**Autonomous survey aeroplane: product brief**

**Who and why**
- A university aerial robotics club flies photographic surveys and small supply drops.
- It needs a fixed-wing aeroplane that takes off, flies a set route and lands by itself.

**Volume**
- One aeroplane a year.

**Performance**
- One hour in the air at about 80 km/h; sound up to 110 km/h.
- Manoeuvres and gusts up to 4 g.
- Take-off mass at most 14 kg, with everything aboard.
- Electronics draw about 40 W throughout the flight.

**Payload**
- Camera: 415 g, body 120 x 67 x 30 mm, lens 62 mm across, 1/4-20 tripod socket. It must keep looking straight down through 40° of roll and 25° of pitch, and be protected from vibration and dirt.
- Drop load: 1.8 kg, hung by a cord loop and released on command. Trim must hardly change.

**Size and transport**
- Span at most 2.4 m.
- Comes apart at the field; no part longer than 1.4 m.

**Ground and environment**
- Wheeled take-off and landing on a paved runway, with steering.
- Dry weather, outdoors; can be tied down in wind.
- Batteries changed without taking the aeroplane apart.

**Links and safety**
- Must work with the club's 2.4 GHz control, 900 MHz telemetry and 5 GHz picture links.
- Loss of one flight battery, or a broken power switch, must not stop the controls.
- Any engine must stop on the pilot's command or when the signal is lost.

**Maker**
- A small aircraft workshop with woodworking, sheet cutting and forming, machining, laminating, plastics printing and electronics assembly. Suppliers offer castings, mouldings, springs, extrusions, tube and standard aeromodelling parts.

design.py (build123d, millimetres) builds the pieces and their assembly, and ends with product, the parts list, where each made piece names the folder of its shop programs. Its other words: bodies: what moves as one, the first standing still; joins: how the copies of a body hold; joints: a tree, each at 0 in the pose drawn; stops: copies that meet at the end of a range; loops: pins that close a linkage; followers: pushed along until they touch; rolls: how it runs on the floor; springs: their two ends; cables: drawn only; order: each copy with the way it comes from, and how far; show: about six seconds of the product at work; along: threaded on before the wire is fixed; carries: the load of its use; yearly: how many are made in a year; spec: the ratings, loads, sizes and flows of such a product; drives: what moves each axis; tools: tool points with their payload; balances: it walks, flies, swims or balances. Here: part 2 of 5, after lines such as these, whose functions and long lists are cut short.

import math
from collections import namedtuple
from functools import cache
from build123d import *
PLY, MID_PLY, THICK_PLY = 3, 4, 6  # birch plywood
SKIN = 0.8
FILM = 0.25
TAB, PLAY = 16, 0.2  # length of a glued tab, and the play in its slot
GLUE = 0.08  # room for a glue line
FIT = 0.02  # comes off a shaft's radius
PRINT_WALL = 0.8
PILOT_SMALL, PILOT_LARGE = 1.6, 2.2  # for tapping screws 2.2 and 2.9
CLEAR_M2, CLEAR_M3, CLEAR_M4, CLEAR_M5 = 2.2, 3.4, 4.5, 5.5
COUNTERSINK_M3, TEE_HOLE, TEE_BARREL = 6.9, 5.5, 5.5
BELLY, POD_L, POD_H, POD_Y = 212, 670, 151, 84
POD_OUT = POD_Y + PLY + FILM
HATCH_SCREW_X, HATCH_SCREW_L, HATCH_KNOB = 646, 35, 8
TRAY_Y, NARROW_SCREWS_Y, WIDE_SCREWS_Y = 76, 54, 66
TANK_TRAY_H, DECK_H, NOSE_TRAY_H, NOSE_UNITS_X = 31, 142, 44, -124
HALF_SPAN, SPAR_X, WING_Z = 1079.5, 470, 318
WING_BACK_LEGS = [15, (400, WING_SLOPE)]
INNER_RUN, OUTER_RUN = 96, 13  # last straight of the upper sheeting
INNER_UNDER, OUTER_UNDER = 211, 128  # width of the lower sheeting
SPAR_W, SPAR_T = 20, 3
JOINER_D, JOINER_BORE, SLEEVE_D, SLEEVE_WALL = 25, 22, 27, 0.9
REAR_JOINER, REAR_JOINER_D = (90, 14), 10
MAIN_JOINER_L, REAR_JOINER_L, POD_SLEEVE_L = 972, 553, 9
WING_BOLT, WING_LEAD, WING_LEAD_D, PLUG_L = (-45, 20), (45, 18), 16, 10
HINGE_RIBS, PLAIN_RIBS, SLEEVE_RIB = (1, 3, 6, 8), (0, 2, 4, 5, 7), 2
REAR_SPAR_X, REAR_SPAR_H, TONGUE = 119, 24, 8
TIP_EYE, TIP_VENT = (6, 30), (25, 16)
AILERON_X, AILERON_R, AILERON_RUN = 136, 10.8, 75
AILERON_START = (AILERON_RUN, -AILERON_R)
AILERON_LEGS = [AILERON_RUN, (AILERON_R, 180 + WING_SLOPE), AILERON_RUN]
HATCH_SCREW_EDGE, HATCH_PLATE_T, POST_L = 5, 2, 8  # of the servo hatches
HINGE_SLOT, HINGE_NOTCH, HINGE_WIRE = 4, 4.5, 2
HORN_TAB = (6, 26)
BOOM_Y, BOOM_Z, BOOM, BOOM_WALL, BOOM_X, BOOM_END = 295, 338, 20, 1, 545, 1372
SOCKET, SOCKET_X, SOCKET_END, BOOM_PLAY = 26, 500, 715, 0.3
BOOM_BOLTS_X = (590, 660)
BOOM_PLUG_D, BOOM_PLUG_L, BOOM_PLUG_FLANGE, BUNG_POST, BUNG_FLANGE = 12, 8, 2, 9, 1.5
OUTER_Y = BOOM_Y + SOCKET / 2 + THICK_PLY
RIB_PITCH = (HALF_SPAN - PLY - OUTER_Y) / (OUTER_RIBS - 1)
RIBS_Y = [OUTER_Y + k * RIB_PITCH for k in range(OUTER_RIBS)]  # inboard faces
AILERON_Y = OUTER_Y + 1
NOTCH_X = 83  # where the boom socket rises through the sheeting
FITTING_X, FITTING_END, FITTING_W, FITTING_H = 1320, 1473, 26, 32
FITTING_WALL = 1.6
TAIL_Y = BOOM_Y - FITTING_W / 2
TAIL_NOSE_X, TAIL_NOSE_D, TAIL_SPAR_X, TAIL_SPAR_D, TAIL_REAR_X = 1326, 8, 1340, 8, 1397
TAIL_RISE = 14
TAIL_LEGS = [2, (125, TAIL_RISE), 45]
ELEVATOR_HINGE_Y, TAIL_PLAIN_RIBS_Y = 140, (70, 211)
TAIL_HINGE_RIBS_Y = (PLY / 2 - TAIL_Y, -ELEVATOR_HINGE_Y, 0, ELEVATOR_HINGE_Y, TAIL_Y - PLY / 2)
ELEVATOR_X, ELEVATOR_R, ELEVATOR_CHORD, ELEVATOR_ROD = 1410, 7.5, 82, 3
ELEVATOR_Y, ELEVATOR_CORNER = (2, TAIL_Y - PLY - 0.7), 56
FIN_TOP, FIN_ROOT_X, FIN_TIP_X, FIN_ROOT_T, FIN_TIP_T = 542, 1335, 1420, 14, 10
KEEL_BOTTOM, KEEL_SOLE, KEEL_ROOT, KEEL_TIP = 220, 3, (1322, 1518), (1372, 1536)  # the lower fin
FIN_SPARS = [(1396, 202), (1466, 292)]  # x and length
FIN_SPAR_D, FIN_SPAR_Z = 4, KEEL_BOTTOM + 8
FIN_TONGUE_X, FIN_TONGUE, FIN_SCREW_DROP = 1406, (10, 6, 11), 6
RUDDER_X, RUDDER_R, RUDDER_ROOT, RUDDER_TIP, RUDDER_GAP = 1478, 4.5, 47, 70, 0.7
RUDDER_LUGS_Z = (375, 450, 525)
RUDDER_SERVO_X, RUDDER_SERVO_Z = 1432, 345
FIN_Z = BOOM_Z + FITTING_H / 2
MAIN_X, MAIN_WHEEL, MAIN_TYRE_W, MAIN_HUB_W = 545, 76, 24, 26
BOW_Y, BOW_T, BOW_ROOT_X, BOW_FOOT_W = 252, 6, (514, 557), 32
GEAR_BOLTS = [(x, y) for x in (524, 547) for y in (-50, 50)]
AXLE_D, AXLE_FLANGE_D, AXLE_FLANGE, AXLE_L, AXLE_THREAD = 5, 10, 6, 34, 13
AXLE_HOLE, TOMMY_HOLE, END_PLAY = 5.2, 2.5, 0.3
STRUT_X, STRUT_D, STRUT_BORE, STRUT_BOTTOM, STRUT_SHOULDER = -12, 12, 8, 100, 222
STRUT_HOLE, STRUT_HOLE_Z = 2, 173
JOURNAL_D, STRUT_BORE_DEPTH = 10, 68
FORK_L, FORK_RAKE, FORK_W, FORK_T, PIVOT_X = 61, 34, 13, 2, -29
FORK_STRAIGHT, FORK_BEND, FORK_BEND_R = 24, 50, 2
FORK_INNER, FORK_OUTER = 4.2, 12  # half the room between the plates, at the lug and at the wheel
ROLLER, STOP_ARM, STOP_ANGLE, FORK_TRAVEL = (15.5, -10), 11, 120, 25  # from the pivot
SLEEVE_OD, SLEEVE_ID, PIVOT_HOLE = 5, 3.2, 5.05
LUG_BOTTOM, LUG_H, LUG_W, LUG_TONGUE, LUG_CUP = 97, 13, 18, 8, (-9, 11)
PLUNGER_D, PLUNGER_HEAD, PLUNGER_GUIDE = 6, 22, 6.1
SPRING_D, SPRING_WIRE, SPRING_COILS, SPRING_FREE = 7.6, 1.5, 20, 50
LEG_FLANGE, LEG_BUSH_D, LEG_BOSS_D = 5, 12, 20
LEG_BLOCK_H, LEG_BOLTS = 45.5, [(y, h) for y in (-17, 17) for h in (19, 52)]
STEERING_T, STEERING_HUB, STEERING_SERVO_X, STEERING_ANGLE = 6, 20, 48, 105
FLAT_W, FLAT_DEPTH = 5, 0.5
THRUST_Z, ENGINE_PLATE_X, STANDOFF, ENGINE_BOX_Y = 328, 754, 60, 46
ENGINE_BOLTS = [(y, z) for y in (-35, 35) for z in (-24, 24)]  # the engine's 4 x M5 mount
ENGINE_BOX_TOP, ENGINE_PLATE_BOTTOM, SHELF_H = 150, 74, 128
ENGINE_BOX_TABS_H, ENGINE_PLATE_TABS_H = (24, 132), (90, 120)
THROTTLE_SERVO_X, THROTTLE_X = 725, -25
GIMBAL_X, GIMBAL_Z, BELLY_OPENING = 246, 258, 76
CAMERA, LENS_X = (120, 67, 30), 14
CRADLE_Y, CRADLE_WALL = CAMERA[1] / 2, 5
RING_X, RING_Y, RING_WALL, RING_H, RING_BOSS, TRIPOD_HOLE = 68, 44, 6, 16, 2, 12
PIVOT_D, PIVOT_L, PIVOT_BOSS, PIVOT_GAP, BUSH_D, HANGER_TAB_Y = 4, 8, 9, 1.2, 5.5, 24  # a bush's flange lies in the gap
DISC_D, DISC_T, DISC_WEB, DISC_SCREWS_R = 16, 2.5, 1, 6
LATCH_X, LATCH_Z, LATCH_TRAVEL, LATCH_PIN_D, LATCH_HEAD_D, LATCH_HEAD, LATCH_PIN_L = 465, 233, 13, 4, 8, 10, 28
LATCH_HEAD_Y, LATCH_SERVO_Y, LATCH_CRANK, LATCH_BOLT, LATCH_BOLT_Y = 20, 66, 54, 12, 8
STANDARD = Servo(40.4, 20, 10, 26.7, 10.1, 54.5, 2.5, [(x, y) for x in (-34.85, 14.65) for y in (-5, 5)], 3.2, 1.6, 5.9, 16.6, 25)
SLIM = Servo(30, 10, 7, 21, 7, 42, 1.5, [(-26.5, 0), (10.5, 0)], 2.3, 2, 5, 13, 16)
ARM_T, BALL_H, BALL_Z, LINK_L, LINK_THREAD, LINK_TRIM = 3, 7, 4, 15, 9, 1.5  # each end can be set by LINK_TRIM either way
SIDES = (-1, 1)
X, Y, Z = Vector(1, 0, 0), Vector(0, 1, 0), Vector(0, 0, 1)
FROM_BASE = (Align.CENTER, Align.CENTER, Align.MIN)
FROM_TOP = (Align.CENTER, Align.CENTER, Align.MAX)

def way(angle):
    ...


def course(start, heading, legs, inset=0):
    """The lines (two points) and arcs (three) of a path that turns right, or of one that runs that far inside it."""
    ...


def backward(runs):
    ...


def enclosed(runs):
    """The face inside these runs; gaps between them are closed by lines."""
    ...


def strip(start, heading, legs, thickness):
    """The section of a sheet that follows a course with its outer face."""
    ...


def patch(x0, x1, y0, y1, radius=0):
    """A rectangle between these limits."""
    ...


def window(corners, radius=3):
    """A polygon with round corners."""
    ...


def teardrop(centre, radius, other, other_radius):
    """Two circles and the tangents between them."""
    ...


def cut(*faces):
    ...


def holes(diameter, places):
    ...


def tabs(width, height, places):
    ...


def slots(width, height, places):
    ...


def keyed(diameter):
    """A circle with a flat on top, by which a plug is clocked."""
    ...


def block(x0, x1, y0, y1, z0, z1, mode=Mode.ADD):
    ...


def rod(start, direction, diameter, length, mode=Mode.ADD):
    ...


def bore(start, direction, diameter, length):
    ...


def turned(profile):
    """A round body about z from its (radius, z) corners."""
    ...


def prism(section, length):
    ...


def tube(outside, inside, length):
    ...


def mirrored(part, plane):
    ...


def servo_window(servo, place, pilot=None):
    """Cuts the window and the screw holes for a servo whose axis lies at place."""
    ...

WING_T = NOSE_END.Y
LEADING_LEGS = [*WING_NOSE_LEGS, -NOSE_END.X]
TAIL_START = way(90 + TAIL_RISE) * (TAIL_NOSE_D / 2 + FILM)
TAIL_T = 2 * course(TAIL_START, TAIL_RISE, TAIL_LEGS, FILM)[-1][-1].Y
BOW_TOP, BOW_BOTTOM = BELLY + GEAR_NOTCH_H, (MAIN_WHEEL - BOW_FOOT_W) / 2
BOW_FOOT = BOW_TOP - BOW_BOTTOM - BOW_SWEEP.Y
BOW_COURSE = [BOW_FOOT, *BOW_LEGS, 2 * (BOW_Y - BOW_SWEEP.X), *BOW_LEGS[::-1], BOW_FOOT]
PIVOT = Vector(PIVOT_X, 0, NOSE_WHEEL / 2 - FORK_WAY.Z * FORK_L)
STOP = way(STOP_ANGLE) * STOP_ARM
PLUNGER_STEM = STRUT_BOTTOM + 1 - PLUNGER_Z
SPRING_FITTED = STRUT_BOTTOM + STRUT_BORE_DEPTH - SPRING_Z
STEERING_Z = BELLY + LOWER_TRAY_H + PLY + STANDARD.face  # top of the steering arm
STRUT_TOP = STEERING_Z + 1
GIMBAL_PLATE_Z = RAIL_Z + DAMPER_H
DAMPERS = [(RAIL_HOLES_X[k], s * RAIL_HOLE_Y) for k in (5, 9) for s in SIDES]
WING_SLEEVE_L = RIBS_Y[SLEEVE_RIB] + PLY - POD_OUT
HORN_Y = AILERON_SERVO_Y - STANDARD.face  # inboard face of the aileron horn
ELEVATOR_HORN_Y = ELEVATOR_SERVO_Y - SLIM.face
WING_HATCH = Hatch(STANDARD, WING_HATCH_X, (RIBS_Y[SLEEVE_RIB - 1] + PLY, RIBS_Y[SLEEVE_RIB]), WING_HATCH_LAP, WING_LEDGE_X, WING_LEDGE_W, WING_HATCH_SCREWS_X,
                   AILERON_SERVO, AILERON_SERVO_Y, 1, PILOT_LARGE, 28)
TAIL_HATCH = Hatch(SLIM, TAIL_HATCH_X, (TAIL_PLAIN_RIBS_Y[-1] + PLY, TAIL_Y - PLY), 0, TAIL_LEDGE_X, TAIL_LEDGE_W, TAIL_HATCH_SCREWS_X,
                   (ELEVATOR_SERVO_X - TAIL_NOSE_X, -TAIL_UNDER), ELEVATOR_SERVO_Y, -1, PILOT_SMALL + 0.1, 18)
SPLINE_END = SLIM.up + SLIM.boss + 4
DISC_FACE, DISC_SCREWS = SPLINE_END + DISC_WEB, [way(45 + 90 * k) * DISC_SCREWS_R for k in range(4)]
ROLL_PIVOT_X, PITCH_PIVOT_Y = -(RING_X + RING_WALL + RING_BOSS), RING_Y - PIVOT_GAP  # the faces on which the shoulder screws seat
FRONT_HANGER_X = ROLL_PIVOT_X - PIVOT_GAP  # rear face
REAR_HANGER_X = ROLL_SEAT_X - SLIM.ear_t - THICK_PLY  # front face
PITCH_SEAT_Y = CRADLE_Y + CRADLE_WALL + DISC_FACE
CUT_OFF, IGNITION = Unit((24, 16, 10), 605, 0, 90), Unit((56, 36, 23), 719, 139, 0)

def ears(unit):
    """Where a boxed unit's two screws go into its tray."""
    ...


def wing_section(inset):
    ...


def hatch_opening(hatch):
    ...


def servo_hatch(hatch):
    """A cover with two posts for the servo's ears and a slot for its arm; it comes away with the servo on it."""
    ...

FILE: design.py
def ledge(hatch):
    """y runs from the rib into the bay."""
    with BuildPart() as strip_of_ply:
        with BuildSketch():
            add(patch(*hatch.ledge_x, 0, hatch.ledge_w))
            holes(PILOT_SMALL, [(x, hatch.ledge_w - HATCH_SCREW_EDGE) for x in hatch.screws_x])
        extrude(amount=THICK_PLY)
    return strip_of_ply.part


def make_wing_ledge():
    return ledge(WING_HATCH)


def make_tip_rib():
    with BuildPart() as rib:
        with BuildSketch():
            add(wing_section(SKIN))
            cut(patch(OUTER_UNDER, 250, -5, 50))
            holes(2 * AILERON_R + 3, [(AILERON_X, AILERON_R)])
            holes(3.2, [TIP_EYE])
            holes(2, [TIP_VENT])
        extrude(amount=PLY)
    return rib.part


def make_spar_cap():
    return prism(patch(-SPAR_W / 2, SPAR_W / 2, -SPAR_T / 2, SPAR_T / 2), RIBS_Y[-1] - POD_OUT)


def make_shear_web():
    height = WING_T - 2 * (SKIN + SPAR_T)
    with BuildPart() as web:
        with BuildSketch():
            Rectangle(RIB_PITCH - PLY, height)
            holes(18, [(s * RIB_PITCH / 5, 0) for s in SIDES])
        extrude(amount=PLY)
    return web.part


def make_rear_spar():
    with BuildPart() as spar:
        with BuildSketch():
            add(patch(OUTER_Y, RIBS_Y[-1], SKIN, SKIN + REAR_SPAR_H))
            slots(PLY, TONGUE, [(y + PLY / 2, AILERON_R) for y in RIBS_Y[:-1]])
            with Locations(*[(y + (RIB_PITCH + PLY) / 2, SKIN + REAR_SPAR_H / 2) for y in RIBS_Y[:-1]]):
                SlotOverall(RIB_PITCH - 24, 12, mode=Mode.SUBTRACT)
        extrude(amount=PLY)
    return spar.part


def make_wing_sleeve():
    return tube(SLEEVE_D, SLEEVE_D - 2 * SLEEVE_WALL, WING_SLEEVE_L)


def make_pod_sleeve():
    """One in each side, so that the tank lifts out once the joiner is drawn."""
    return tube(SLEEVE_D, SLEEVE_D - 2 * SLEEVE_WALL, POD_SLEEVE_L)


def make_leading_sheet():
    return prism(strip((0, 0), 180, LEADING_LEGS, SKIN), HALF_SPAN - POD_OUT)


def make_outer_top_sheet():
    return prism(strip((0, WING_T), 0, [*WING_BACK_LEGS, OUTER_RUN], SKIN), HALF_SPAN - OUTER_Y)


def make_left_inner_top_sheet():
    with BuildPart() as sheet:
        add(prism(strip((0, WING_T), 0, [*WING_BACK_LEGS, INNER_RUN], SKIN), OUTER_Y - POD_OUT))
        block(NOTCH_X, 250, -5, 50, BOOM_Y - POD_OUT - (SOCKET + PLAY) / 2, BOOM_Y - POD_OUT + (SOCKET + PLAY) / 2, Mode.SUBTRACT)
    return sheet.part


def make_right_inner_top_sheet():
    return mirrored(make_left_inner_top_sheet(), Plane.XY)


def make_inner_bottom_sheet():
    return prism(patch(0, INNER_UNDER, POD_OUT, OUTER_Y), SKIN)


def make_outer_bottom_sheet():
    with BuildPart() as sheet:
        with BuildSketch():
            add(patch(0, OUTER_UNDER, OUTER_Y, HALF_SPAN))
            cut(patch(*hatch_opening(WING_HATCH)))
        extrude(amount=SKIN)
    return sheet.part


def make_boom_socket():
    """Lies between two ribs, located by its pegs. The boom stops on a wall that holds the socket for its plug, which goes in from the open room ahead; the leads leave by the side."""
    front, end, stop, middle = SOCKET_X - SPAR_X, SOCKET_END - SPAR_X, BOOM_X - SPAR_X, BOOM_Z - WING_Z
    room = (BOOM + BOOM_PLAY) / 2
    with BuildPart() as socket:
        block(front, end, middle - SOCKET / 2, middle + SOCKET / 2, -SOCKET / 2, SOCKET / 2)
        block(front, INNER_UNDER - 6, SKIN, middle, -SOCKET / 2, SOCKET / 2)
        rod((*REAR_JOINER, -SOCKET / 2 - 5), Z, REAR_JOINER_D, SOCKET + 10)
        block(stop, end, middle - room, middle + room, -room, room, Mode.SUBTRACT)
        mouth = socket.faces().sort_by(Axis.X)[-1].inner_wires()[0].edges()
        chamfer(mouth, 1)
        block(front + 3, stop - BOOM_PLUG_L, middle - room + 1, middle + SOCKET, 1 - room, room - 1, Mode.SUBTRACT)
        extrude(Plane((stop, middle, 0), x_dir=Z, z_dir=-X) * keyed(BOOM_PLUG_D + GLUE), amount=BOOM_PLUG_L, mode=Mode.SUBTRACT)
        bore((*WING_LEAD, -SOCKET), Z, WING_LEAD_D, 2 * SOCKET)
        bolts = [x - SPAR_X for x in BOOM_BOLTS_X]
        for x0, x1 in ((front + 3, bolts[0] - 8), (bolts[0] + 8, bolts[1] - 8)):
            block(x0, x1, 0, middle - SOCKET / 2, -room, room, Mode.SUBTRACT)
        for x in bolts:
            bore((x, 0, 0), Y, CLEAR_M4, 50)
            bore((x, 0, 0), Y, 5, 8)
    return socket.part


def make_left_aileron_skin():
    """Rolled in one piece round its nose, with slots for the hinge tongues and the horn."""
    with BuildPart() as skin:
        add(prism(strip(AILERON_START, 180, AILERON_LEGS, SKIN), HALF_SPAN - AILERON_Y))
        for k in HINGE_RIBS:
            middle = RIBS_Y[k] + PLY / 2 - AILERON_Y
            block(-2 * AILERON_R, HINGE_NOTCH, -2 * AILERON_R, 2 * AILERON_R, middle - HINGE_SLOT / 2, middle + HINGE_SLOT / 2, Mode.SUBTRACT)
        block(HORN_TAB[0] - PLAY, HORN_TAB[1] + PLAY, -AILERON_R - 1, -8, HORN_Y - AILERON_Y - PLAY, HORN_Y + PLY - AILERON_Y + PLAY, Mode.SUBTRACT)
    return skin.part


def make_right_aileron_skin():
    return mirrored(make_left_aileron_skin(), Plane.XY)


RIBLETS_Y = sorted([AILERON_Y, HORN_Y + PLY, (RIBS_Y[4] + RIBS_Y[5]) / 2, HALF_SPAN - PLY, *[RIBS_Y[k] + (PLY + HINGE_SLOT) / 2 for k in HINGE_RIBS]])


def make_aileron_rib():
    with BuildPart() as rib:
        with BuildSketch():
            add(enclosed(course(AILERON_START, 180, AILERON_LEGS, SKIN + GLUE)))
            cut(patch(AILERON_RUN - 8, 100, -20, 20))
            holes(HINGE_WIRE + 0.1, [(0, 0)])
        extrude(amount=PLY)
    return rib.part


def make_aileron_horn():
    with BuildPart() as horn:
        with BuildSketch():
            add(teardrop((0, -STANDARD.reach), 4.5, (sum(HORN_TAB) / 2, -6), 13))
            cut(patch(-20, 50, -AILERON_R, 20))
            add(patch(*HORN_TAB, -AILERON_R - 1, 2))
            holes(CLEAR_M2, [(0, -STANDARD.reach)])
        extrude(amount=PLY)
    return horn.part


def make_aileron_hinge_wire():
    return tube(HINGE_WIRE, 0, HALF_SPAN - AILERON_Y)


# ---------------------------------------------------------------- booms and tail

def make_boom():
    with BuildPart() as boom:
        with BuildSketch(Plane.YZ):
            RectangleRounded(BOOM, BOOM, 2)
            RectangleRounded(BOOM - 2 * BOOM_WALL, BOOM - 2 * BOOM_WALL, 1, mode=Mode.SUBTRACT)
        extrude(amount=BOOM_END - BOOM_X)
        for x in BOOM_BOLTS_X:
            bore((x - BOOM_X, 0, -BOOM), Z, 4.2, 2 * BOOM)
        bore((TAIL_SPAR_X - BOOM_X, -BOOM, 0), Y, 3.2, 2 * BOOM)
    return boom.part


def make_boom_bung():
    """Fills the boom under its two bolts, and holds its plug; the leads pass each side of the posts."""
    side, bolts = BOOM - 2 * BOOM_WALL - PLAY, [x - BOOM_X for x in BOOM_BOLTS_X]
    with BuildPart() as bung:
        with BuildSketch(Plane.YZ):
            RectangleRounded(side, side, 1.2)
        extrude(amount=bolts[-1] + BUNG_POST)
        block(BOOM_PLUG_L, bolts[-1] + BUNG_POST, -BOOM, BOOM, BUNG_FLANGE - side / 2, side / 2 - BUNG_FLANGE, Mode.SUBTRACT)
        extrude(Plane.YZ * keyed(BOOM_PLUG_D + GLUE), amount=BOOM_PLUG_L, mode=Mode.SUBTRACT)
        for x in bolts:
            rod((x, 0, -side / 2), Z, BUNG_POST, side)
            bore((x, 0, -BOOM), Z, CLEAR_M4, 2 * BOOM)
    return bung.part


def make_left_tail_fitting():
    """Caps the boom, and carries the fins, the tailplane and the rudder servo; +y is inboard."""
    length, stop, room = FITTING_END - FITTING_X, BOOM_END - FITTING_X, (BOOM + BOOM_PLAY) / 2
    servo, seat = RUDDER_SERVO_X - FITTING_X, RUDDER_SERVO_Z - BOOM_Z
    case, tongue, top = (servo - SLIM.axis - 0.3, servo - SLIM.axis + SLIM.length + 0.3), FIN_TONGUE_X - FITTING_X, FITTING_H / 2
    inside_y, inside_z = FITTING_W / 2 - FITTING_WALL, top - FITTING_WALL
    with BuildPart() as fitting:
        block(0, length, -FITTING_W / 2, FITTING_W / 2, -FITTING_H / 2, FITTING_H / 2)
        fillet(fitting.edges().filter_by(Axis.Z).group_by(Axis.X)[-1], 9)
        chamfer(fitting.edges().filter_by(Axis.Y).group_by(Axis.X)[0], 3)
        block(0, stop, -room, room, -room, room, Mode.SUBTRACT)
        block(4, stop + 2, 2 - room, room - 2, -inside_z, inside_z, Mode.SUBTRACT)  # leaves the boom four lands and a stop
        block(stop + 2, case[0] - 9, -inside_y, inside_y, -inside_z, inside_z, Mode.SUBTRACT)
        for s, end in ((1, length - 10), (-1, servo + 1)):
            block(case[0] - 9, end, s * 7, s * inside_y, -inside_z, inside_z, Mode.SUBTRACT)
            rod((FIN_SPARS[0][0] - FITTING_X, 0, s * top), Z * -s, FIN_SPAR_D + 4, 4)
            rod((ELEVATOR_X - FITTING_X, s * FITTING_W / 2, 0), Y * -s, ELEVATOR_ROD + 4, 4)
        block(case[0] - 10, case[1], -7, 7, -inside_z, -6, Mode.SUBTRACT)  # the servo's lead
        block(tongue - FIN_TONGUE[0] / 2 - 2, case[0] - 9, -FITTING_W / 2, FIN_TONGUE[1] / 2 + 2, top - FIN_TONGUE[2] - 1.5, top)
        block(tongue - FIN_TONGUE[0] / 2 - PLAY, tongue + FIN_TONGUE[0] / 2 + PLAY, -FIN_TONGUE[1] / 2, FIN_TONGUE[1] / 2 + 2 * PLAY, top - FIN_TONGUE[2] - PLAY, top, Mode.SUBTRACT)
        bore((tongue, 0, top - FIN_SCREW_DROP), -Y, CLEAR_M3, FITTING_W)
        block(*case, -5.3, 5.3, -inside_z, FITTING_H, Mode.SUBTRACT)
        block(case[0] - 6.5, case[1] + 6.5, -5.3, 5.3, seat, FITTING_H, Mode.SUBTRACT)
        block(servo + 3, case[1], -FITTING_W, 0, -5, FITTING_H, Mode.SUBTRACT)  # window beside the servo
        for x, _ in SLIM.holes:
            bore((servo - x, 0, seat), -Z, PILOT_SMALL + 0.1, 8)
        bore((TAIL_SPAR_X - FITTING_X, -FITTING_W, 0), Y, CLEAR_M3, 2 * FITTING_W)
        bore((ELEVATOR_X - FITTING_X, -FITTING_W, 0), Y, ELEVATOR_ROD + PLAY, 2 * FITTING_W)
        bore((stop + 11, 0, 0), Y, 10, FITTING_W)  # the elevator servo's lead
        for x, _ in FIN_SPARS:
            bore((x - FITTING_X, 0, -FITTING_H), Z, FIN_SPAR_D + PLAY, 2 * FITTING_H)
    return fitting.part


def make_right_tail_fitting():
    return mirrored(make_left_tail_fitting(), Plane.XZ)


def foil(z, front, back, thickness, edge):
    """A level section: an elliptic nose, and straight flanks back to an edge of that thickness."""
    widest = front + 0.4 * (back - front)
    with BuildSketch() as section:
        with BuildLine():
            EllipticalCenterArc((widest, 0), widest - front, thickness / 2, start_angle=90, arc_size=180)
            Polyline((widest, -thickness / 2), (back, -edge / 2), (back, edge / 2), (widest, thickness / 2))
        make_face()
    return Plane.XY.offset(z) * section.face()


def make_fin():
    """A thin shell that slides onto two carbon rods, over the rudder servo, and is screwed by its tongue. The origin is where the rudder's axis meets its root."""
    height, back, wall = FIN_TOP - FIN_Z, -RUDDER_R - RUDDER_GAP, PRINT_WALL

    def section(z, inset):
        f = z / height
        return foil(z, FIN_ROOT_X + (FIN_TIP_X - FIN_ROOT_X) * f - RUDDER_X + 4 * inset, back - inset, FIN_ROOT_T + (FIN_TIP_T - FIN_ROOT_T) * f - 2 * inset, 2 * (RUDDER_R - inset))

    with BuildPart() as fin:
        loft([section(0, 0), section(height, 0)])
        for z0, z1 in ((10, 62), (64, 150), (152, height - wall)):
            loft([section(z0, wall), section(z1, wall)], mode=Mode.SUBTRACT)
        bore((-26, 0, 0), Z, 5, 160)  # lets the powder out
        with BuildPart(mode=Mode.SUBTRACT):
            loft([section(FITTING_WALL, wall), section(11, wall)])
            for x0, x1 in ((FIN_SPARS[0][0] - 4, RUDDER_SERVO_X + 13), (FIN_SPARS[1][0] - 4, RUDDER_X)):
                block(x0 - RUDDER_X, x1 - RUDDER_X, -FIN_ROOT_T, FIN_ROOT_T, 0, 12, Mode.SUBTRACT)  # the root stays solid at its rods and over the servo
        with Locations((FIN_TONGUE_X - RUDDER_X, 0, 0)):
            Box(*FIN_TONGUE, align=FROM_TOP)
        bore((FIN_TONGUE_X - RUDDER_X, -FIN_ROOT_T, -FIN_SCREW_DROP), Y, PILOT_LARGE, 2 * FIN_ROOT_T)
        block(RUDDER_SERVO_X - RUDDER_X - 9, RUDDER_SERVO_X - RUDDER_X + 11, -10, 10, 0, 7, Mode.SUBTRACT)
        for x, length in FIN_SPARS:
            bore((x - RUDDER_X, 0, 0), Z, FIN_SPAR_D + PLAY, FIN_SPAR_Z + length - FIN_Z + 1)
        for z in RUDDER_LUGS_Z:
            with BuildSketch(Plane.XY.offset(z - FIN_Z)):
                add(patch(back - wall / 2, 0, -2.8, 2.8))
                Circle(2.8)
                holes(HINGE_WIRE + 0.3, [(0, 0)])
            extrude(amount=PLY / 2, both=True)
    return fin.part


def make_lower_fin():
    """A thin shell with a web and a thick sole, glued on two carbon rods; it keeps the propeller off the runway. The origin is under the fitting's front."""
    bottom, top, wall = KEEL_BOTTOM - (BOOM_Z - FITTING_H / 2), FITTING_H - 2, PRINT_WALL

    def section(z, inset):
        f = (top - z) / (top - bottom)
        front, back = (root + (tip - root) * f - FITTING_X for root, tip in zip(KEEL_ROOT, KEEL_TIP))
        return foil(z, front + 4 * inset, back - 22 * inset, FIN_ROOT_T + 2 + (FIN_TIP_T - FIN_ROOT_T) * f - 2.4 * inset, 1.6)

    with BuildPart() as fin:
        loft([section(bottom, 0), section(top, 0)])
        for z0, z1 in ((bottom + KEEL_SOLE, bottom + 12), (bottom + 14, bottom + 56), (bottom + 58, -FITTING_WALL)):
            loft([section(z0, wall), section(z1, wall)], mode=Mode.SUBTRACT)
        block(-10, FITTING_END - FITTING_X + PLAY, -20, 20, 0, top + 1, Mode.SUBTRACT)
        bore((100, 0, 0), -Z, 6, -bottom - 6)  # lets the powder out
        for x, _ in FIN_SPARS:
            bore((x - FITTING_X, 0, FIN_SPAR_Z - (BOOM_Z - FITTING_H / 2)), Z, FIN_SPAR_D + PLAY, -bottom)
    return fin.part


RUDDER_Z = RUDDER_SERVO_Z + SLIM.face - ARM_T


def make_left_rudder():
    """A thin shell with its horn, on a hinge wire."""
    height, wall = FIN_TOP - RUDDER_Z, PRINT_WALL

    def section(z, inset):
        chord = RUDDER_ROOT + (RUDDER_TIP - RUDDER_ROOT) * z / height
        return Plane.XY.offset(z) * teardrop((0, 0), RUDDER_R - inset, (chord - 0.6 - 18 * inset, 0), 0.6).face()

    with BuildPart() as rudder:
        loft([section(0, 0), section(height, 0)])
        with BuildPart(mode=Mode.SUBTRACT):
            loft([section(ARM_T, wall), section(height - 3, wall)])
            for z in RUDDER_LUGS_Z:
                block(-6, 5, -6, 6, z - RUDDER_Z - 5, z - RUDDER_Z + 5, Mode.SUBTRACT)
        with BuildSketch():
            add(teardrop((1, -1), 3, (0, -SLIM.reach), 3.5))
            add(window([(0, 0), (2, -SLIM.reach + 2), (18, 0)], 0))
            holes(CLEAR_M2, [(0, -SLIM.reach)])
        extrude(amount=ARM_T)
        for z in RUDDER_LUGS_Z:
            block(-6, 3.6, -6, 6, z - RUDDER_Z - HINGE_SLOT / 2, z - RUDDER_Z + HINGE_SLOT / 2, Mode.SUBTRACT)
        bore((0, 0, 1), Z, HINGE_WIRE + 0.1, height)
        bore((9, 0, 0), Z, 4.2, 5)  # lets the powder out
    return rudder.part


def make_right_rudder():
    return mirrored(make_left_rudder(), Plane.XZ)


def make_rudder_hinge_wire():
    return tube(HINGE_WIRE, 0, FIN_TOP - RUDDER_Z - 1)


def tail_rib(hinge=False):
    """Drawn from the middle of the leading edge's dowel."""
    rear, upper = TAIL_REAR_X - TAIL_NOSE_X, course(TAIL_START, TAIL_RISE, TAIL_LEGS, FILM)
    with BuildPart() as rib:
        with BuildSketch():
            add(enclosed(upper + backward([[Vector(p.X, -p.Y) for p in run] for run in upper])))
            cut(patch(-10, 2.5, -10, 10), patch(rear, 100, -10, 10))
            tabs(2 * PLY, 7, [(rear, 0)])
            holes(TAIL_NOSE_D, [(0, 0)])
            holes(TAIL_SPAR_D + 0.1, [(TAIL_SPAR_X - TAIL_NOSE_X, 0)])
            cut(patch(25, rear - 6, -4.5, 4.5, 4))
            if hinge:
                add(teardrop((rear, 0), 3.5, (ELEVATOR_X - TAIL_NOSE_X, 0), 3.5))
                holes(ELEVATOR_ROD + 0.1, [(ELEVATOR_X - TAIL_NOSE_X, 0)])
        extrude(amount=PLY)
    return rib.part


def make_tail_rib():
    return tail_rib()


def make_tail_hinge_rib():
    return tail_rib(hinge=True)


def make_right_tail_hatch():
    return servo_hatch(TAIL_HATCH)


def make_left_tail_hatch():
    return mirrored(make_right_tail_hatch(), Plane.XZ)


def make_tail_ledge():
    return ledge(TAIL_HATCH)


def make_tail_rear_spar():
    ribs = sorted([*TAIL_HINGE_RIBS_Y, *[s * (y + PLY / 2) for y in TAIL_PLAIN_RIBS_Y for s in SIDES]])
    with BuildPart() as spar:
        with BuildSketch():
            Rectangle(2 * TAIL_Y, TAIL_T)
            slots(PLY, 7, [(y, 0) for y in ribs])
            cut(*[patch(y0 + 8, y1 - 8, -4.5, 4.5, 4) for y0, y1 in zip(ribs, ribs[1:])])
        extrude(amount=PLY)
    return spar.part


def make_tail_leading_edge():
    return tube(TAIL_NOSE_D, 0, 2 * TAIL_Y)


def make_tail_top_covering():
    return prism(strip(TAIL_START, TAIL_RISE, TAIL_LEGS, FILM), 2 * TAIL_Y)


def make_tail_bottom_covering():
    with BuildPart() as film:
        add(make_tail_top_covering())
        for s in SIDES:
            block(*TAIL_HATCH.x, 0, 20, *[TAIL_Y + s * y for y in TAIL_HATCH.bay], Mode.SUBTRACT)
    return film.part


def make_right_elevator():
    """A thin shell with its horn. Its outer corner is cut back to clear the rudder."""
    (inner, outer), wall, hinge = ELEVATOR_Y, PRINT_WALL, ELEVATOR_HINGE_Y

    def body(inset):
        with BuildPart() as solid:
            with BuildSketch(Plane.XZ):
                add(teardrop((0, 0), ELEVATOR_R - inset, (ELEVATOR_CHORD - 0.7 - 11 * inset, 0), 0.7))
            extrude(amount=-outer)
            with BuildSketch():
                add(window([(-10, inner + 3 * inset), (ELEVATOR_CHORD + 1, inner + 3 * inset), (ELEVATOR_CHORD + 1, outer - ELEVATOR_CORNER - 2 * inset),
                            (5, outer - 2 * inset), (-10, outer - 2 * inset)], 0))
            extrude(amount=10, both=True, mode=Mode.INTERSECT)
        return solid.part

    with BuildPart() as elevator:
        add(body(0))
        with BuildPart(mode=Mode.SUBTRACT):
            add(body(wall))
            for y, width in ((hinge / 2, 1), (hinge, HINGE_SLOT + 5), (ELEVATOR_HORN_Y + ARM_T / 2, ARM_T)):
                block(-10, 14, y - width / 2, y + width / 2, -10, 10, Mode.SUBTRACT)
        with BuildSketch(Plane.XZ.offset(-ELEVATOR_HORN_Y - ARM_T)):
            add(teardrop((0, -SLIM.reach), 3.5, (7, -3), 5))
            holes(CLEAR_M2, [(0, -SLIM.reach)])
        extrude(amount=ARM_T)
        block(-10, HINGE_NOTCH, hinge - HINGE_SLOT / 2, hinge + HINGE_SLOT / 2, -10, 10, Mode.SUBTRACT)
        bore((0, 0, 0), Y, ELEVATOR_ROD + 0.3, outer + 1)
        for x in (12, 24):
            bore((x, 0, 0), Y, 6, 8)  # lets the powder out
    return elevator.part


def make_left_elevator():
    return mirrored(make_right_elevator(), Plane.XZ)


# ---------------------------------------------------------------- landing gear

def bow_edges(z):
    """The front and rear edge of the main gear's leg at that height."""
    f = min(max((BOW_TOP - BOW_T - z) / (BOW_TOP - BOW_T - BOW_BOTTOM - BOW_FOOT), 0), 1)
    return [root + (MAIN_X + s * BOW_FOOT_W / 2 - root) * f - MAIN_X for root, s in zip(BOW_ROOT_X, SIDES)]


def make_main_gear_bow():
    """One leaf spring for both wheels; z runs aft from the axles."""
    knees = (MAIN_WHEEL / 2, BOW_BOTTOM + BOW_FOOT, BOW_TOP - BOW_T, BOW_TOP + 1)
    with BuildPart() as bow:
        with BuildSketch():
            add(strip((-BOW_Y, BOW_BOTTOM), 90, BOW_COURSE, BOW_T))
        extrude(amount=40, both=True)
        with BuildSketch(Plane.ZY):
            add(window([(bow_edges(z)[0], z) for z in knees] + [(bow_edges(z)[1], z) for z in knees[::-1]], 0))
            with Locations((0, MAIN_WHEEL / 2)):
                Circle(BOW_FOOT_W / 2)
        extrude(amount=BOW_Y + 1, both=True, mode=Mode.INTERSECT)
        bore((-BOW_Y, MAIN_WHEEL / 2, 0), X, AXLE_HOLE, 2 * BOW_Y)
        for x, y in GEAR_BOLTS:
            bore((y, BOW_TOP, x - MAIN_X), -Y, CLEAR_M4, BOW_T)
    return bow.part


AXLE_PROFILE = [(0, -AXLE_THREAD), (2, -AXLE_THREAD), (2.5, 0.5 - AXLE_THREAD), (2.5, -2), (1.95, -2), (1.95, 0), (AXLE_FLANGE_D / 2, 0), (AXLE_FLANGE_D / 2, AXLE_FLANGE),
                (AXLE_D / 2 - FIT, AXLE_FLANGE), (AXLE_D / 2 - FIT, AXLE_FLANGE + AXLE_L - 0.5), (AXLE_D / 2 - FIT - 0.5, AXLE_FLANGE + AXLE_L), (0, AXLE_FLANGE + AXLE_L)]


def make_main_axle():
    """M5 through the leg, with a cross hole in the flange for a tommy bar."""
    with BuildPart() as axle:
        add(turned(AXLE_PROFILE))
        bore((-AXLE_FLANGE_D, 0, AXLE_FLANGE / 2), X, TOMMY_HOLE, 2 * AXLE_FLANGE_D)
    return axle.part


STRUT_L, SHOULDER_L = STRUT_TOP - STRUT_BOTTOM, STRUT_SHOULDER - STRUT_BOTTOM
STRUT_FLATS = [(STRUT_D / 2, 5), (JOURNAL_D / 2, STEERING_Z - STEERING_T / 2 - STRUT_BOTTOM)]  # radius and height, for the set screws
STRUT_R, JOURNAL_R = STRUT_D / 2 - FIT, JOURNAL_D / 2 - FIT
STRUT_PROFILE = [(STRUT_BORE / 2, 0), (STRUT_R - 0.3, 0), (STRUT_R, 0.3), (STRUT_R, SHOULDER_L), (JOURNAL_R, SHOULDER_L), (JOURNAL_R, STRUT_L - 0.5),
                 (JOURNAL_R - 0.5, STRUT_L), (0, STRUT_L), (0, STRUT_BORE_DEPTH + 0.3 * STRUT_BORE), (STRUT_BORE / 2, STRUT_BORE_DEPTH)]


def make_nose_strut():
    with BuildPart() as strut:
        add(turned(STRUT_PROFILE))
        for radius, z in STRUT_FLATS:
            block(radius - FLAT_DEPTH, 10, -10, 10, z - FLAT_W / 2, z + FLAT_W / 2, Mode.SUBTRACT)
        bore((0, -STRUT_D, STRUT_HOLE_Z - STRUT_BOTTOM), Y, STRUT_HOLE, 2 * STRUT_D)
    return strut.part


PLUNGER_PROFILE = [(0, 0), (PLUNGER_D / 2 - 0.33, 0), (PLUNGER_D / 2 - 0.03, 0.3), (PLUNGER_D / 2 - 0.03, PLUNGER_STEM), (STRUT_BORE / 2 - 0.05, PLUNGER_STEM),
                   (STRUT_BORE / 2 - 0.05, PLUNGER_STEM + PLUNGER_HEAD - 0.3), (STRUT_BORE / 2 - 0.35, PLUNGER_STEM + PLUNGER_HEAD), (0, PLUNGER_STEM + PLUNGER_HEAD)]


def make_plunger():
    return turned(PLUNGER_PROFILE)


def make_strut_spring():
    return tube(SPRING_D, SPRING_D - 2 * SPRING_WIRE, SPRING_FITTED)


LUG_PIVOT = Vector(PIVOT_X - STRUT_X, PIVOT.Z - LUG_BOTTOM)
STOP_PLAY = STOP_ARM * math.sin(math.radians(FORK_TRAVEL / 2))
LUG_STOP = LUG_PIVOT + way(STOP_ANGLE + FORK_TRAVEL / 2) * STOP_ARM * way(FORK_TRAVEL / 2).X
STOP_HOLE = round(SLEEVE_OD + 2 * STOP_PLAY, 1)
LUG_CORNERS = [(LUG_CUP[1], 0), (LUG_CUP[1], LUG_H), (-19, LUG_H), LUG_STOP + (-10, 0), LUG_PIVOT + (-5.5, -5.5), LUG_PIVOT + (5.5, -5.5), (LUG_PIVOT.X + 5.5, 0)]


def lug_outline():
    with BuildSketch() as outline:
        add(window(LUG_CORNERS, 0))
        fillet([v for v in outline.vertices() if v.X < LUG_CUP[0]], 4)
    return outline.sketch


def make_fork_lug():
    """A cup on the strut's end, and a tongue for the fork; the large hole limits the fork's swing both ways."""
    with BuildPart() as lug:
        with BuildSketch(Plane.XZ):
            add(lug_outline())
            holes(PIVOT_HOLE, [LUG_PIVOT])
            holes(STOP_HOLE, [LUG_STOP])
        extrude(amount=LUG_W / 2, both=True)
        for s in SIDES:
            block(-50, LUG_CUP[0], s * LUG_TONGUE / 2, s * LUG_W, -50, 50, Mode.SUBTRACT)
        bore((0, 0, STRUT_BOTTOM - LUG_BOTTOM), Z, STRUT_D, LUG_H)
        bore((0, 0, 0), Z, PLUNGER_GUIDE, LUG_H)
        bore((0, 0, STRUT_BOTTOM - LUG_BOTTOM + STRUT_FLATS[0][1]), X, 3, LUG_CUP[1])
    return lug.part


FORK_RADIUS = FORK_BEND_R + FORK_T / 2
FORK_SLANT = (FORK_OUTER - FORK_INNER - 2 * FORK_RADIUS * (1 - way(FORK_BEND).X)) / way(FORK_BEND).Y
FORK_HOLES = [Vector(at).rotate(Axis.Z, 90 - FORK_RAKE) for at in ((0, 0), ROLLER, STOP)]  # along and across the fork


def fork_outline(length):
    with BuildSketch() as outline:
        add(teardrop((0, 0), FORK_W / 2, (length, 0), FORK_W / 2))
        add(teardrop((FORK_HOLES[1].X - 5, 0), FORK_W / 2 - 0.5, FORK_HOLES[1], 4.5))
        add(teardrop((0, 0), FORK_W / 2 - 0.5, FORK_HOLES[2], 4.5))
        holes(SLEEVE_ID, [*FORK_HOLES, (length, 0)])
    return outline.sketch


def make_left_fork_plate():
    """Joggled outward, along +z, to pass the tyre."""
    legs = [FORK_STRAIGHT + 20, (-FORK_RADIUS, -FORK_BEND), FORK_SLANT, (FORK_RADIUS, FORK_BEND), FORK_L]
    with BuildPart() as plate:
        with BuildSketch(Plane.XZ):
            add(enclosed(course((-20, FORK_T / 2), 0, legs, -FORK_T / 2) + backward(course((-20, FORK_T / 2), 0, legs, FORK_T / 2))))
        extrude(amount=20, both=True)
        extrude(fork_outline(FORK_L), amount=20, both=True, mode=Mode.INTERSECT)
    return plate.part


def make_right_fork_plate():
    return mirrored(make_left_fork_plate(), Plane.XY)


def make_fork_sleeve():
    return tube(SLEEVE_OD, SLEEVE_ID, 2 * FORK_INNER)


def make_nose_axle():
    return tube(SLEEVE_OD, SLEEVE_ID, 2 * FORK_OUTER)


def make_leg_block():
    """Bolts to the nose bulkhead and holds the strut's two bushes."""
    with BuildPart() as bearing:
        with BuildSketch():
            add(patch(-STRUT_X - LEG_FLANGE, -STRUT_X, -23, 23))
            add(patch(0, -STRUT_X, -LEG_BOSS_D / 2, LEG_BOSS_D / 2))
            Circle(LEG_BOSS_D / 2)
            holes(LEG_BUSH_D + GLUE, [(0, 0)])
        extrude(amount=LEG_BLOCK_H)
        chamfer([e for e in bearing.edges().filter_by(GeomType.CIRCLE) if e.radius < LEG_BOSS_D / 2 - 1], 0.4)
        for y, h in LEG_BOLTS:
            bore((0, y, BELLY + h - STRUT_SHOULDER - 1), X, CLEAR_M4, -STRUT_X)
    return bearing.part


STEERING_TIP = way(STEERING_ANGLE) * STANDARD.reach


def steering_outline():
    return teardrop((0, 0), STEERING_HUB / 2, STEERING_TIP, 4)


def make_steering_arm():
    with BuildPart() as arm:
        with BuildSketch():
            add(steering_outline())
            holes(JOURNAL_D, [(0, 0)])
            holes(2, [STEERING_TIP])
        extrude(amount=STEERING_T)
        bore((0, 0, STEERING_T / 2), X, 3, STEERING_HUB)
    return arm.part

# ---------------------------------------------------------------- engine mount, gimbal and latch

def make_engine_box_side():
    """Drawn from the firewall's rear face, at the belly."""
    end = ENGINE_PLATE_X + THICK_PLY - POD_L
    with BuildPart() as side:
        with BuildSketch():
            add(window([(0, 4), (20, 4), (end, ENGINE_PLATE_BOTTOM), (end, ENGINE_BOX_TOP), (0, ENGINE_BOX_TOP)], 0))
            tabs(2 * THICK_PLY, TAB, [(0, h) for h in ENGINE_BOX_TABS_H])
            slots(THICK_PLY, TAB, [(end - THICK_PLY / 2, h) for h in ENGINE_PLATE_TABS_H])
            slots(2 * TAB, PLY, [(end / 2, SHELF_H + PLY / 2)])
            cut(window([(42, 37), (76, 71), (76, 116)], 2), window([(10, 24), (24, 18), (67, 120), (10, 120)]))
            holes(CLEAR_M2, [(x - POD_L, h) for x, h in ears(IGNITION)])
        extrude(amount=MID_PLY)
    return side.part


def make_engine_plate():
    thrust = THRUST_Z - BELLY
    with BuildPart() as plate:
        with BuildSketch():
            add(patch(-ENGINE_BOX_Y, ENGINE_BOX_Y, ENGINE_PLATE_BOTTOM, ENGINE_BOX_TOP))
            tabs(2 * (ENGINE_BOX_Y + MID_PLY), TAB, [(0, h) for h in ENGINE_PLATE_TABS_H])
            holes(CLEAR_M5, [(y, thrust + z) for y, z in ENGINE_BOLTS])
            cut(patch(-20, 20, thrust - 24, thrust + 8, 8), patch(4, 24, SHELF_H + 14, ENGINE_BOX_TOP + 5, 3))
        extrude(amount=THICK_PLY)
    return plate.part


def make_throttle_shelf():
    with BuildPart() as shelf:
        with BuildSketch():
            add(patch(POD_L, ENGINE_PLATE_X, -ENGINE_BOX_Y, ENGINE_BOX_Y))
            tabs(2 * TAB, 2 * (ENGINE_BOX_Y + MID_PLY), [((POD_L + ENGINE_PLATE_X + THICK_PLY) / 2, 0)])
            servo_window(SLIM, Location((THROTTLE_SERVO_X, 0)))
            cut(*[patch(680, 740, s * 16, s * 36, 6) for s in SIDES])
        extrude(amount=PLY)
    return shelf.part


HANGERS_X = (FRONT_HANGER_X - THICK_PLY, REAR_HANGER_X)


def make_gimbal_plate():
    with BuildPart() as plate:
        with BuildSketch():
            add(patch(GIMBAL_X + HANGERS_X[0] - 6, GIMBAL_X + HANGERS_X[1] + THICK_PLY + 6, -TRAY_Y, TRAY_Y, 4))
            holes(CLEAR_M3, DAMPERS)
            slots(THICK_PLY, TAB, [(GIMBAL_X + x + THICK_PLY / 2, s * HANGER_TAB_Y) for x in HANGERS_X for s in SIDES])
            cut(patch(GIMBAL_X - 50, GIMBAL_X + 56, -36, 36, 14))
        extrude(amount=MID_PLY)
    return plate.part


def hanger_blank(half_width):
    top = GIMBAL_PLATE_Z - GIMBAL_Z
    add(window([(-half_width, -12), (half_width, -12), (36, top), (-36, top)], 0))
    tabs(TAB, 2 * MID_PLY, [(s * HANGER_TAB_Y, top) for s in SIDES])


def make_front_hanger():
    with BuildPart() as hanger:
        with BuildSketch():
            hanger_blank(10)
            holes(BUSH_D + 0.1, [(0, 0)])
            cut(window([(0, 16), (22, 70), (-22, 70)]))
        extrude(amount=THICK_PLY)
    return hanger.part


def make_rear_hanger():
    with BuildPart() as hanger:
        with BuildSketch():
            hanger_blank(14)
            add(patch(-14, 14, -17, -12))
            servo_window(SLIM, Location((0, 0), -90), PILOT_SMALL)
            cut(patch(-15, 15, 42, 70, 6))
        extrude(amount=THICK_PLY)
    return hanger.part


def disc_seat(face, inward, wall):
    """Pilots for a servo disc's four screws, and room for the head of its centre screw."""
    with Locations(Plane(face, z_dir=-inward, x_dir=Z)):
        Hole(CLEAR_M4 / 2, wall)
        with Locations(*DISC_SCREWS):
            Hole((PILOT_SMALL + 0.1) / 2, wall)


def make_roll_frame():
    """A ring round the camera: screwed to the roll servo's disc behind, on a shoulder screw in front, and carrying the pitch servo on its left."""
    outer_x, outer_y, left = RING_X + RING_WALL, RING_Y + RING_WALL, PITCH_SEAT_Y - SLIM.ear_t
    with BuildPart() as ring:
        with BuildSketch():
            add(patch(-outer_x, outer_x, -left, outer_y, 12))
            cut(patch(-RING_X, RING_X, RING_WALL - left, RING_Y, 6))
        extrude(amount=RING_H / 2, both=True)
        with BuildSketch(Plane.XZ.offset(left - RING_WALL)):
            with Locations((SLIM.length / 2 - SLIM.axis, 0)):
                Rectangle(SLIM.length + 0.5, SLIM.width + 0.5)
            with Locations(*[(-x, 0) for x, _ in SLIM.holes]):
                Circle(PILOT_SMALL / 2 + 0.05)
        extrude(amount=RING_WALL, mode=Mode.SUBTRACT)
        disc_seat(X * outer_x, -X, RING_WALL)
        rod(X * ROLL_PIVOT_X, X, PIVOT_BOSS, RING_BOSS)
        bore(X * ROLL_PIVOT_X, X, 4, RING_BOSS + RING_WALL)
        rod((LENS_X, RING_Y, 0), Y, TRIPOD_HOLE + 10, RING_WALL)
        bore((LENS_X, RING_Y, 0), Y, TRIPOD_HOLE, RING_WALL)  # the tripod screw and its key pass here
        bore(Y * RING_Y, Y, BUSH_D + GLUE, RING_WALL)
    return ring.part


def make_camera_cradle():
    """Straddles the camera, which comes out downward: screwed to the pitch servo's disc on the left, with a shoulder screw and the tripod screw on the right."""
    outer, top = CRADLE_Y + CRADLE_WALL, CAMERA[2] / 2 + 3
    with BuildPart() as cradle:
        block(-12, 26, -outer, outer, -10, top + 3)
        fillet(cradle.edges().filter_by(Axis.X).group_by(Axis.Z)[-1], 4)
        block(-20, 30, -CRADLE_Y - 0.3, CRADLE_Y, -20, top, Mode.SUBTRACT)
        rod(Y * outer, Y, PIVOT_BOSS, PITCH_PIVOT_Y - outer)
        block(-5, 19, -22, 22, 0, top + 4, Mode.SUBTRACT)
        disc_seat(Y * -outer, Y, CRADLE_WALL)
        bore(Y * CRADLE_Y, Y, 4, RING_Y)
        bore((LENS_X, CRADLE_Y, 0), Y, 6.6, CRADLE_WALL)  # 1/4-20 tripod screw
    return cradle.part


def make_latch_block():
    """Hangs under the tank tray; the load's loop goes up into its slot."""
    top = BELLY + TANK_TRAY_H - LATCH_Z
    with BuildPart() as latch:
        block(-7, 7, -11, LATCH_HEAD_Y, -7, top)
        fillet(latch.edges().filter_by(Axis.Y).group_by(Axis.Z)[0], 4)
        block(-LATCH_BOLT - 5, LATCH_BOLT + 5, LATCH_BOLT_Y - 5, LATCH_BOLT_Y + 5, top - 7, top)
        block(-8, 8, -3, 3, -8, top - 4, Mode.SUBTRACT)
        bore((0, -12, 0), Y, LATCH_PIN_D + 0.4, 40)
        for s in SIDES:
            bore((s * LATCH_BOLT, LATCH_BOLT_Y, top), -Z, 4, 7)
    return latch.part


LATCH_PROFILE = [(0, -LATCH_PIN_L), (LATCH_PIN_D / 2 - 0.8, -LATCH_PIN_L), (LATCH_PIN_D / 2, 0.8 - LATCH_PIN_L), (LATCH_PIN_D / 2, 0), (LATCH_HEAD_D / 2, 0), (LATCH_HEAD_D / 2, LATCH_HEAD), (0, LATCH_HEAD)]
LATCH_FLAT = LATCH_Z - (BELLY + TANK_TRAY_H - SLIM.face)


def make_latch_pin():
    with BuildPart() as pin:
        add(turned(LATCH_PROFILE))
        block(LATCH_FLAT, 10, -10, 10, 0, LATCH_HEAD, Mode.SUBTRACT)
        bore((-10, 0, LATCH_HEAD / 2), X, 2, 20)
    return pin.part


# ---------------------------------------------------------------- bought parts

def screw(profile, key=0, top=0):
    with BuildPart() as body:
        add(turned(profile))
        if key:
            with BuildSketch(Plane.XY.offset(top)):
                RegularPolygon(key / 2, 6, major_radius=False)
            extrude(amount=-0.6 * key, mode=Mode.SUBTRACT)
    return body.part


def cap_screw(d, length):
    head, key = {2: (3.8, 1.5), 3: (5.5, 2.5), 4: (7, 3), 5: (8.5, 4)}[d]
    return screw([(0, -length), (d / 2, -length), (d / 2, 0), (head / 2, 0), (head / 2, d), (0, d)], key, d)


def button_screw(d, length):
    head, height, key = {3: (5.7, 1.65, 2), 4: (7.6, 2.2, 2.5), 6.35: (11, 3.3, 4)}[d]
    return screw([(0, -length), (d / 2, -length), (d / 2, 0), (head / 2, 0), (head * 0.45, height * 0.45), (head * 0.24, height), (0, height)], key, height)


def countersunk_screw(length):
    return screw([(0, -length), (1.5, -length), (1.5, -1.86), (3.36, 0), (0, 0)], 2)


def tapping_screw(d, length):
    head, height = {2.2: (4.2, 1.8), 2.9: (5.5, 2.4)}[d]
    with BuildPart() as body:
        add(turned([(0, -length), (0.1 * d, -length), (d / 2, 0.8 * d - length), (d / 2, 0), (head / 2, 0), (head / 2, 0.6 * height), (head / 3, height), (0, height)]))
        with Locations((0, 0, height)):
            with PolarLocations(0, 2, angular_range=180):
                Box(0.55 * head, 0.5, height, mode=Mode.SUBTRACT)
    return body.part


def make_wing_screw():
    return turned([(0, -12), (2, -12), (2, 0), (4, 0), (4, 6), (8, 6), (8, 9.5), (0, 9.5)])


def make_hatch_screw():
    return turned([(0, -HATCH_SCREW_L), (2, -HATCH_SCREW_L), (2, 0), (HATCH_KNOB / 2, 0), (HATCH_KNOB / 2, HATCH_KNOB - 1), (HATCH_KNOB / 2 - 1, HATCH_KNOB), (0, HATCH_KNOB)])


def make_gimbal_pin():
    """A shoulder screw; the shoulder's end lies on z = 0."""
    return screw([(0, -7), (1.5, -7), (1.5, 0), (PIVOT_D / 2, 0), (PIVOT_D / 2, PIVOT_L), (3.5, PIVOT_L), (3.5, PIVOT_L + 3), (0, PIVOT_L + 3)], 2, PIVOT_L + 3)


def nut(d, locking=False, thin=False):
    flats, height, collar = {2: (4, 1.6, 0), 3: (5.5, 1.5 if thin else 2.4, 4), 4: (7, 3.2, 5), 5: (8, 4.7, 6.2), 6: (10, 3, 0), 8: (13, 4, 0)}[d]
    with BuildPart() as body:
        with BuildSketch():
            RegularPolygon(flats / 2, 6, major_radius=False)
        extrude(amount=height)
        if locking:
            Cylinder(0.46 * flats, collar, align=FROM_BASE)
        Hole(d / 2)
    return body.part


def insert(d, length):
    return turned([(d / 2, 0), (d / 2 + 0.5, 0), (d / 2 + 0.5, -length), (d / 2, -length)])


def set_screw(length):
    return screw([(0, -length), (1.1, -length), (1.5, 0.4 - length), (1.5, 0), (0, 0)], 1.5)


def flanged_bush(shaft, outside, length, flange):
    return turned([(shaft / 2 + 0.02, 1), (flange / 2, 1), (flange / 2, 0), (outside / 2, 0), (outside / 2, 1.4 - length), (outside / 2 - 0.3, 1 - length), (shaft / 2 + 0.02, 1 - length)])


def make_tee_nut():
    return turned([(2, 1), (7.5, 1), (7.5, 0), (TEE_HOLE / 2, 0), (TEE_HOLE / 2, -TEE_BARREL), (2, -TEE_BARREL)])  # prongs left off


def make_tip_eye():
    with BuildPart() as eye:
        add(turned([(0, -7), (1.5, -7), (1.5, 0), (3.5, 0), (3.5, 1.5), (0, 1.5)]))
        with Locations(Plane((0, 0, 5), z_dir=Y)):
            Torus(3.2, 1.1)
    return eye.part


def servo_case(servo):
    middle = servo.axis - servo.length / 2
    with BuildPart() as case:
        with BuildSketch(Plane.XY.offset(-servo.down)):
            with Locations((middle, 0)):
                RectangleRounded(servo.length, servo.width, 1)
        extrude(amount=servo.down + servo.up)
        with BuildSketch():
            with Locations((middle, 0)):
                RectangleRounded(servo.ears, servo.width, 1.5)
            holes(servo.hole, servo.holes)
        extrude(amount=servo.ear_t)
        rod(Z * servo.up, Z, 0.3 * servo.width + 6.5, servo.boss)
        bore(Z * (servo.up - 3), Z, servo.spline + 0.1, 10)
    return case.part


def servo_output(servo):
    """The output shaft with its aluminium arm, which is tapped M2 in two places."""
    with BuildPart() as output:
        rod(Z * (servo.up - 2.9), Z, servo.spline, servo.face - servo.up)
        with BuildSketch(Plane.XY.offset(servo.face - ARM_T)):
            add(teardrop((0, 0), 4.2, (servo.reach, 0), 2.8))
            holes(2, [(servo.reach, 0), (servo.reach / 2, 0)])
        extrude(amount=ARM_T)
        rod(Z * servo.face, Z, 4.5, 1.2)
    return output.part


def spline_section(diameter):
    """A servo's spline of 25 teeth."""
    return window([way(360 * k / 50) * (diameter / 2 - 0.25 * (k % 2)) for k in range(50)], 0)


def make_gimbal_servo_output():
    with BuildPart() as output:
        rod(Z * (SLIM.up - 2.9), Z, SLIM.spline, SLIM.boss + 2.9)
        extrude(Plane.XY.offset(SLIM.up + SLIM.boss) * spline_section(SLIM.spline), amount=SPLINE_END - SLIM.up - SLIM.boss)
        bore(Z * SPLINE_END, -Z, 2, 6)
    return output.part


def make_servo_disc():
    """Drawn where it sits on its servo."""
    with BuildPart() as disc:
        rod(Z * DISC_FACE, -Z, DISC_D, DISC_T)
        rod(Z * DISC_FACE, -Z, 7.5, DISC_FACE - SLIM.up - SLIM.boss - 0.5)
        extrude(Plane.XY.offset(SPLINE_END) * spline_section(SLIM.spline), amount=-SPLINE_END, mode=Mode.SUBTRACT)
        bore(Z * DISC_FACE, -Z, CLEAR_M2, DISC_WEB)
        for place in DISC_SCREWS:
            bore(place + Z * DISC_FACE, -Z, CLEAR_M2 + 0.2, DISC_T)
    return disc.part


def make_link_ball():
    with BuildPart() as ball:
        Cylinder(1.8, BALL_H, align=FROM_BASE)
        with Locations((0, 0, BALL_Z)):
            Sphere(2.8)
        Hole(1.1)
    return ball.part


def make_link_socket():
    with BuildPart() as socket:
        with Locations((0, 0, BALL_Z)):
            Cylinder(4, 3)
        rod((3, 0, BALL_Z), X, 2.8, 3)
        rod((5, 0, BALL_Z), X, 5, LINK_L - 5)
        with Locations((0, 0, BALL_Z)):
            Sphere(2.85, mode=Mode.SUBTRACT)
        bore((LINK_L, 0, BALL_Z), -X, 3, LINK_THREAD)
    return socket.part


def tyre(diameter, width):
    with BuildPart() as body:
        with BuildSketch(Plane.XZ):
            add(patch(diameter / 2 - width, diameter / 2, -width / 2, width / 2, 0.45 * width))
            cut(patch(0, diameter / 4, -width, width))
            shoulder = Vector(diameter / 2 - 0.45 * width, 0.05 * width)
            holes(1, [(p.X, s * p.Y) for s in SIDES for angle in (5, 28) for p in [shoulder + way(angle) * 0.45 * width]])  # tread grooves
        revolve(axis=Axis.Z)
    return body.part


def wheel_hub(diameter, width):
    rim, half = diameter / 4, width / 2
    with BuildPart() as hub:
        add(turned([(r, s * z) for s in (1, -1) for r, z in [(2.55, half), (5, half), (6, half - 4), (rim - 3, half - 4), (rim - 2, half - 2), (rim, half - 2)][::s]]))
        with PolarLocations(rim / 2 + 1.5, 6):
            Hole(rim / 8)
    return hub.part


def make_wheel_collar():
    with BuildPart() as collar:
        add(tube(11, AXLE_D + 0.02, 6))
        bore((0, 0, 3), X, 3, 6)
    return collar.part
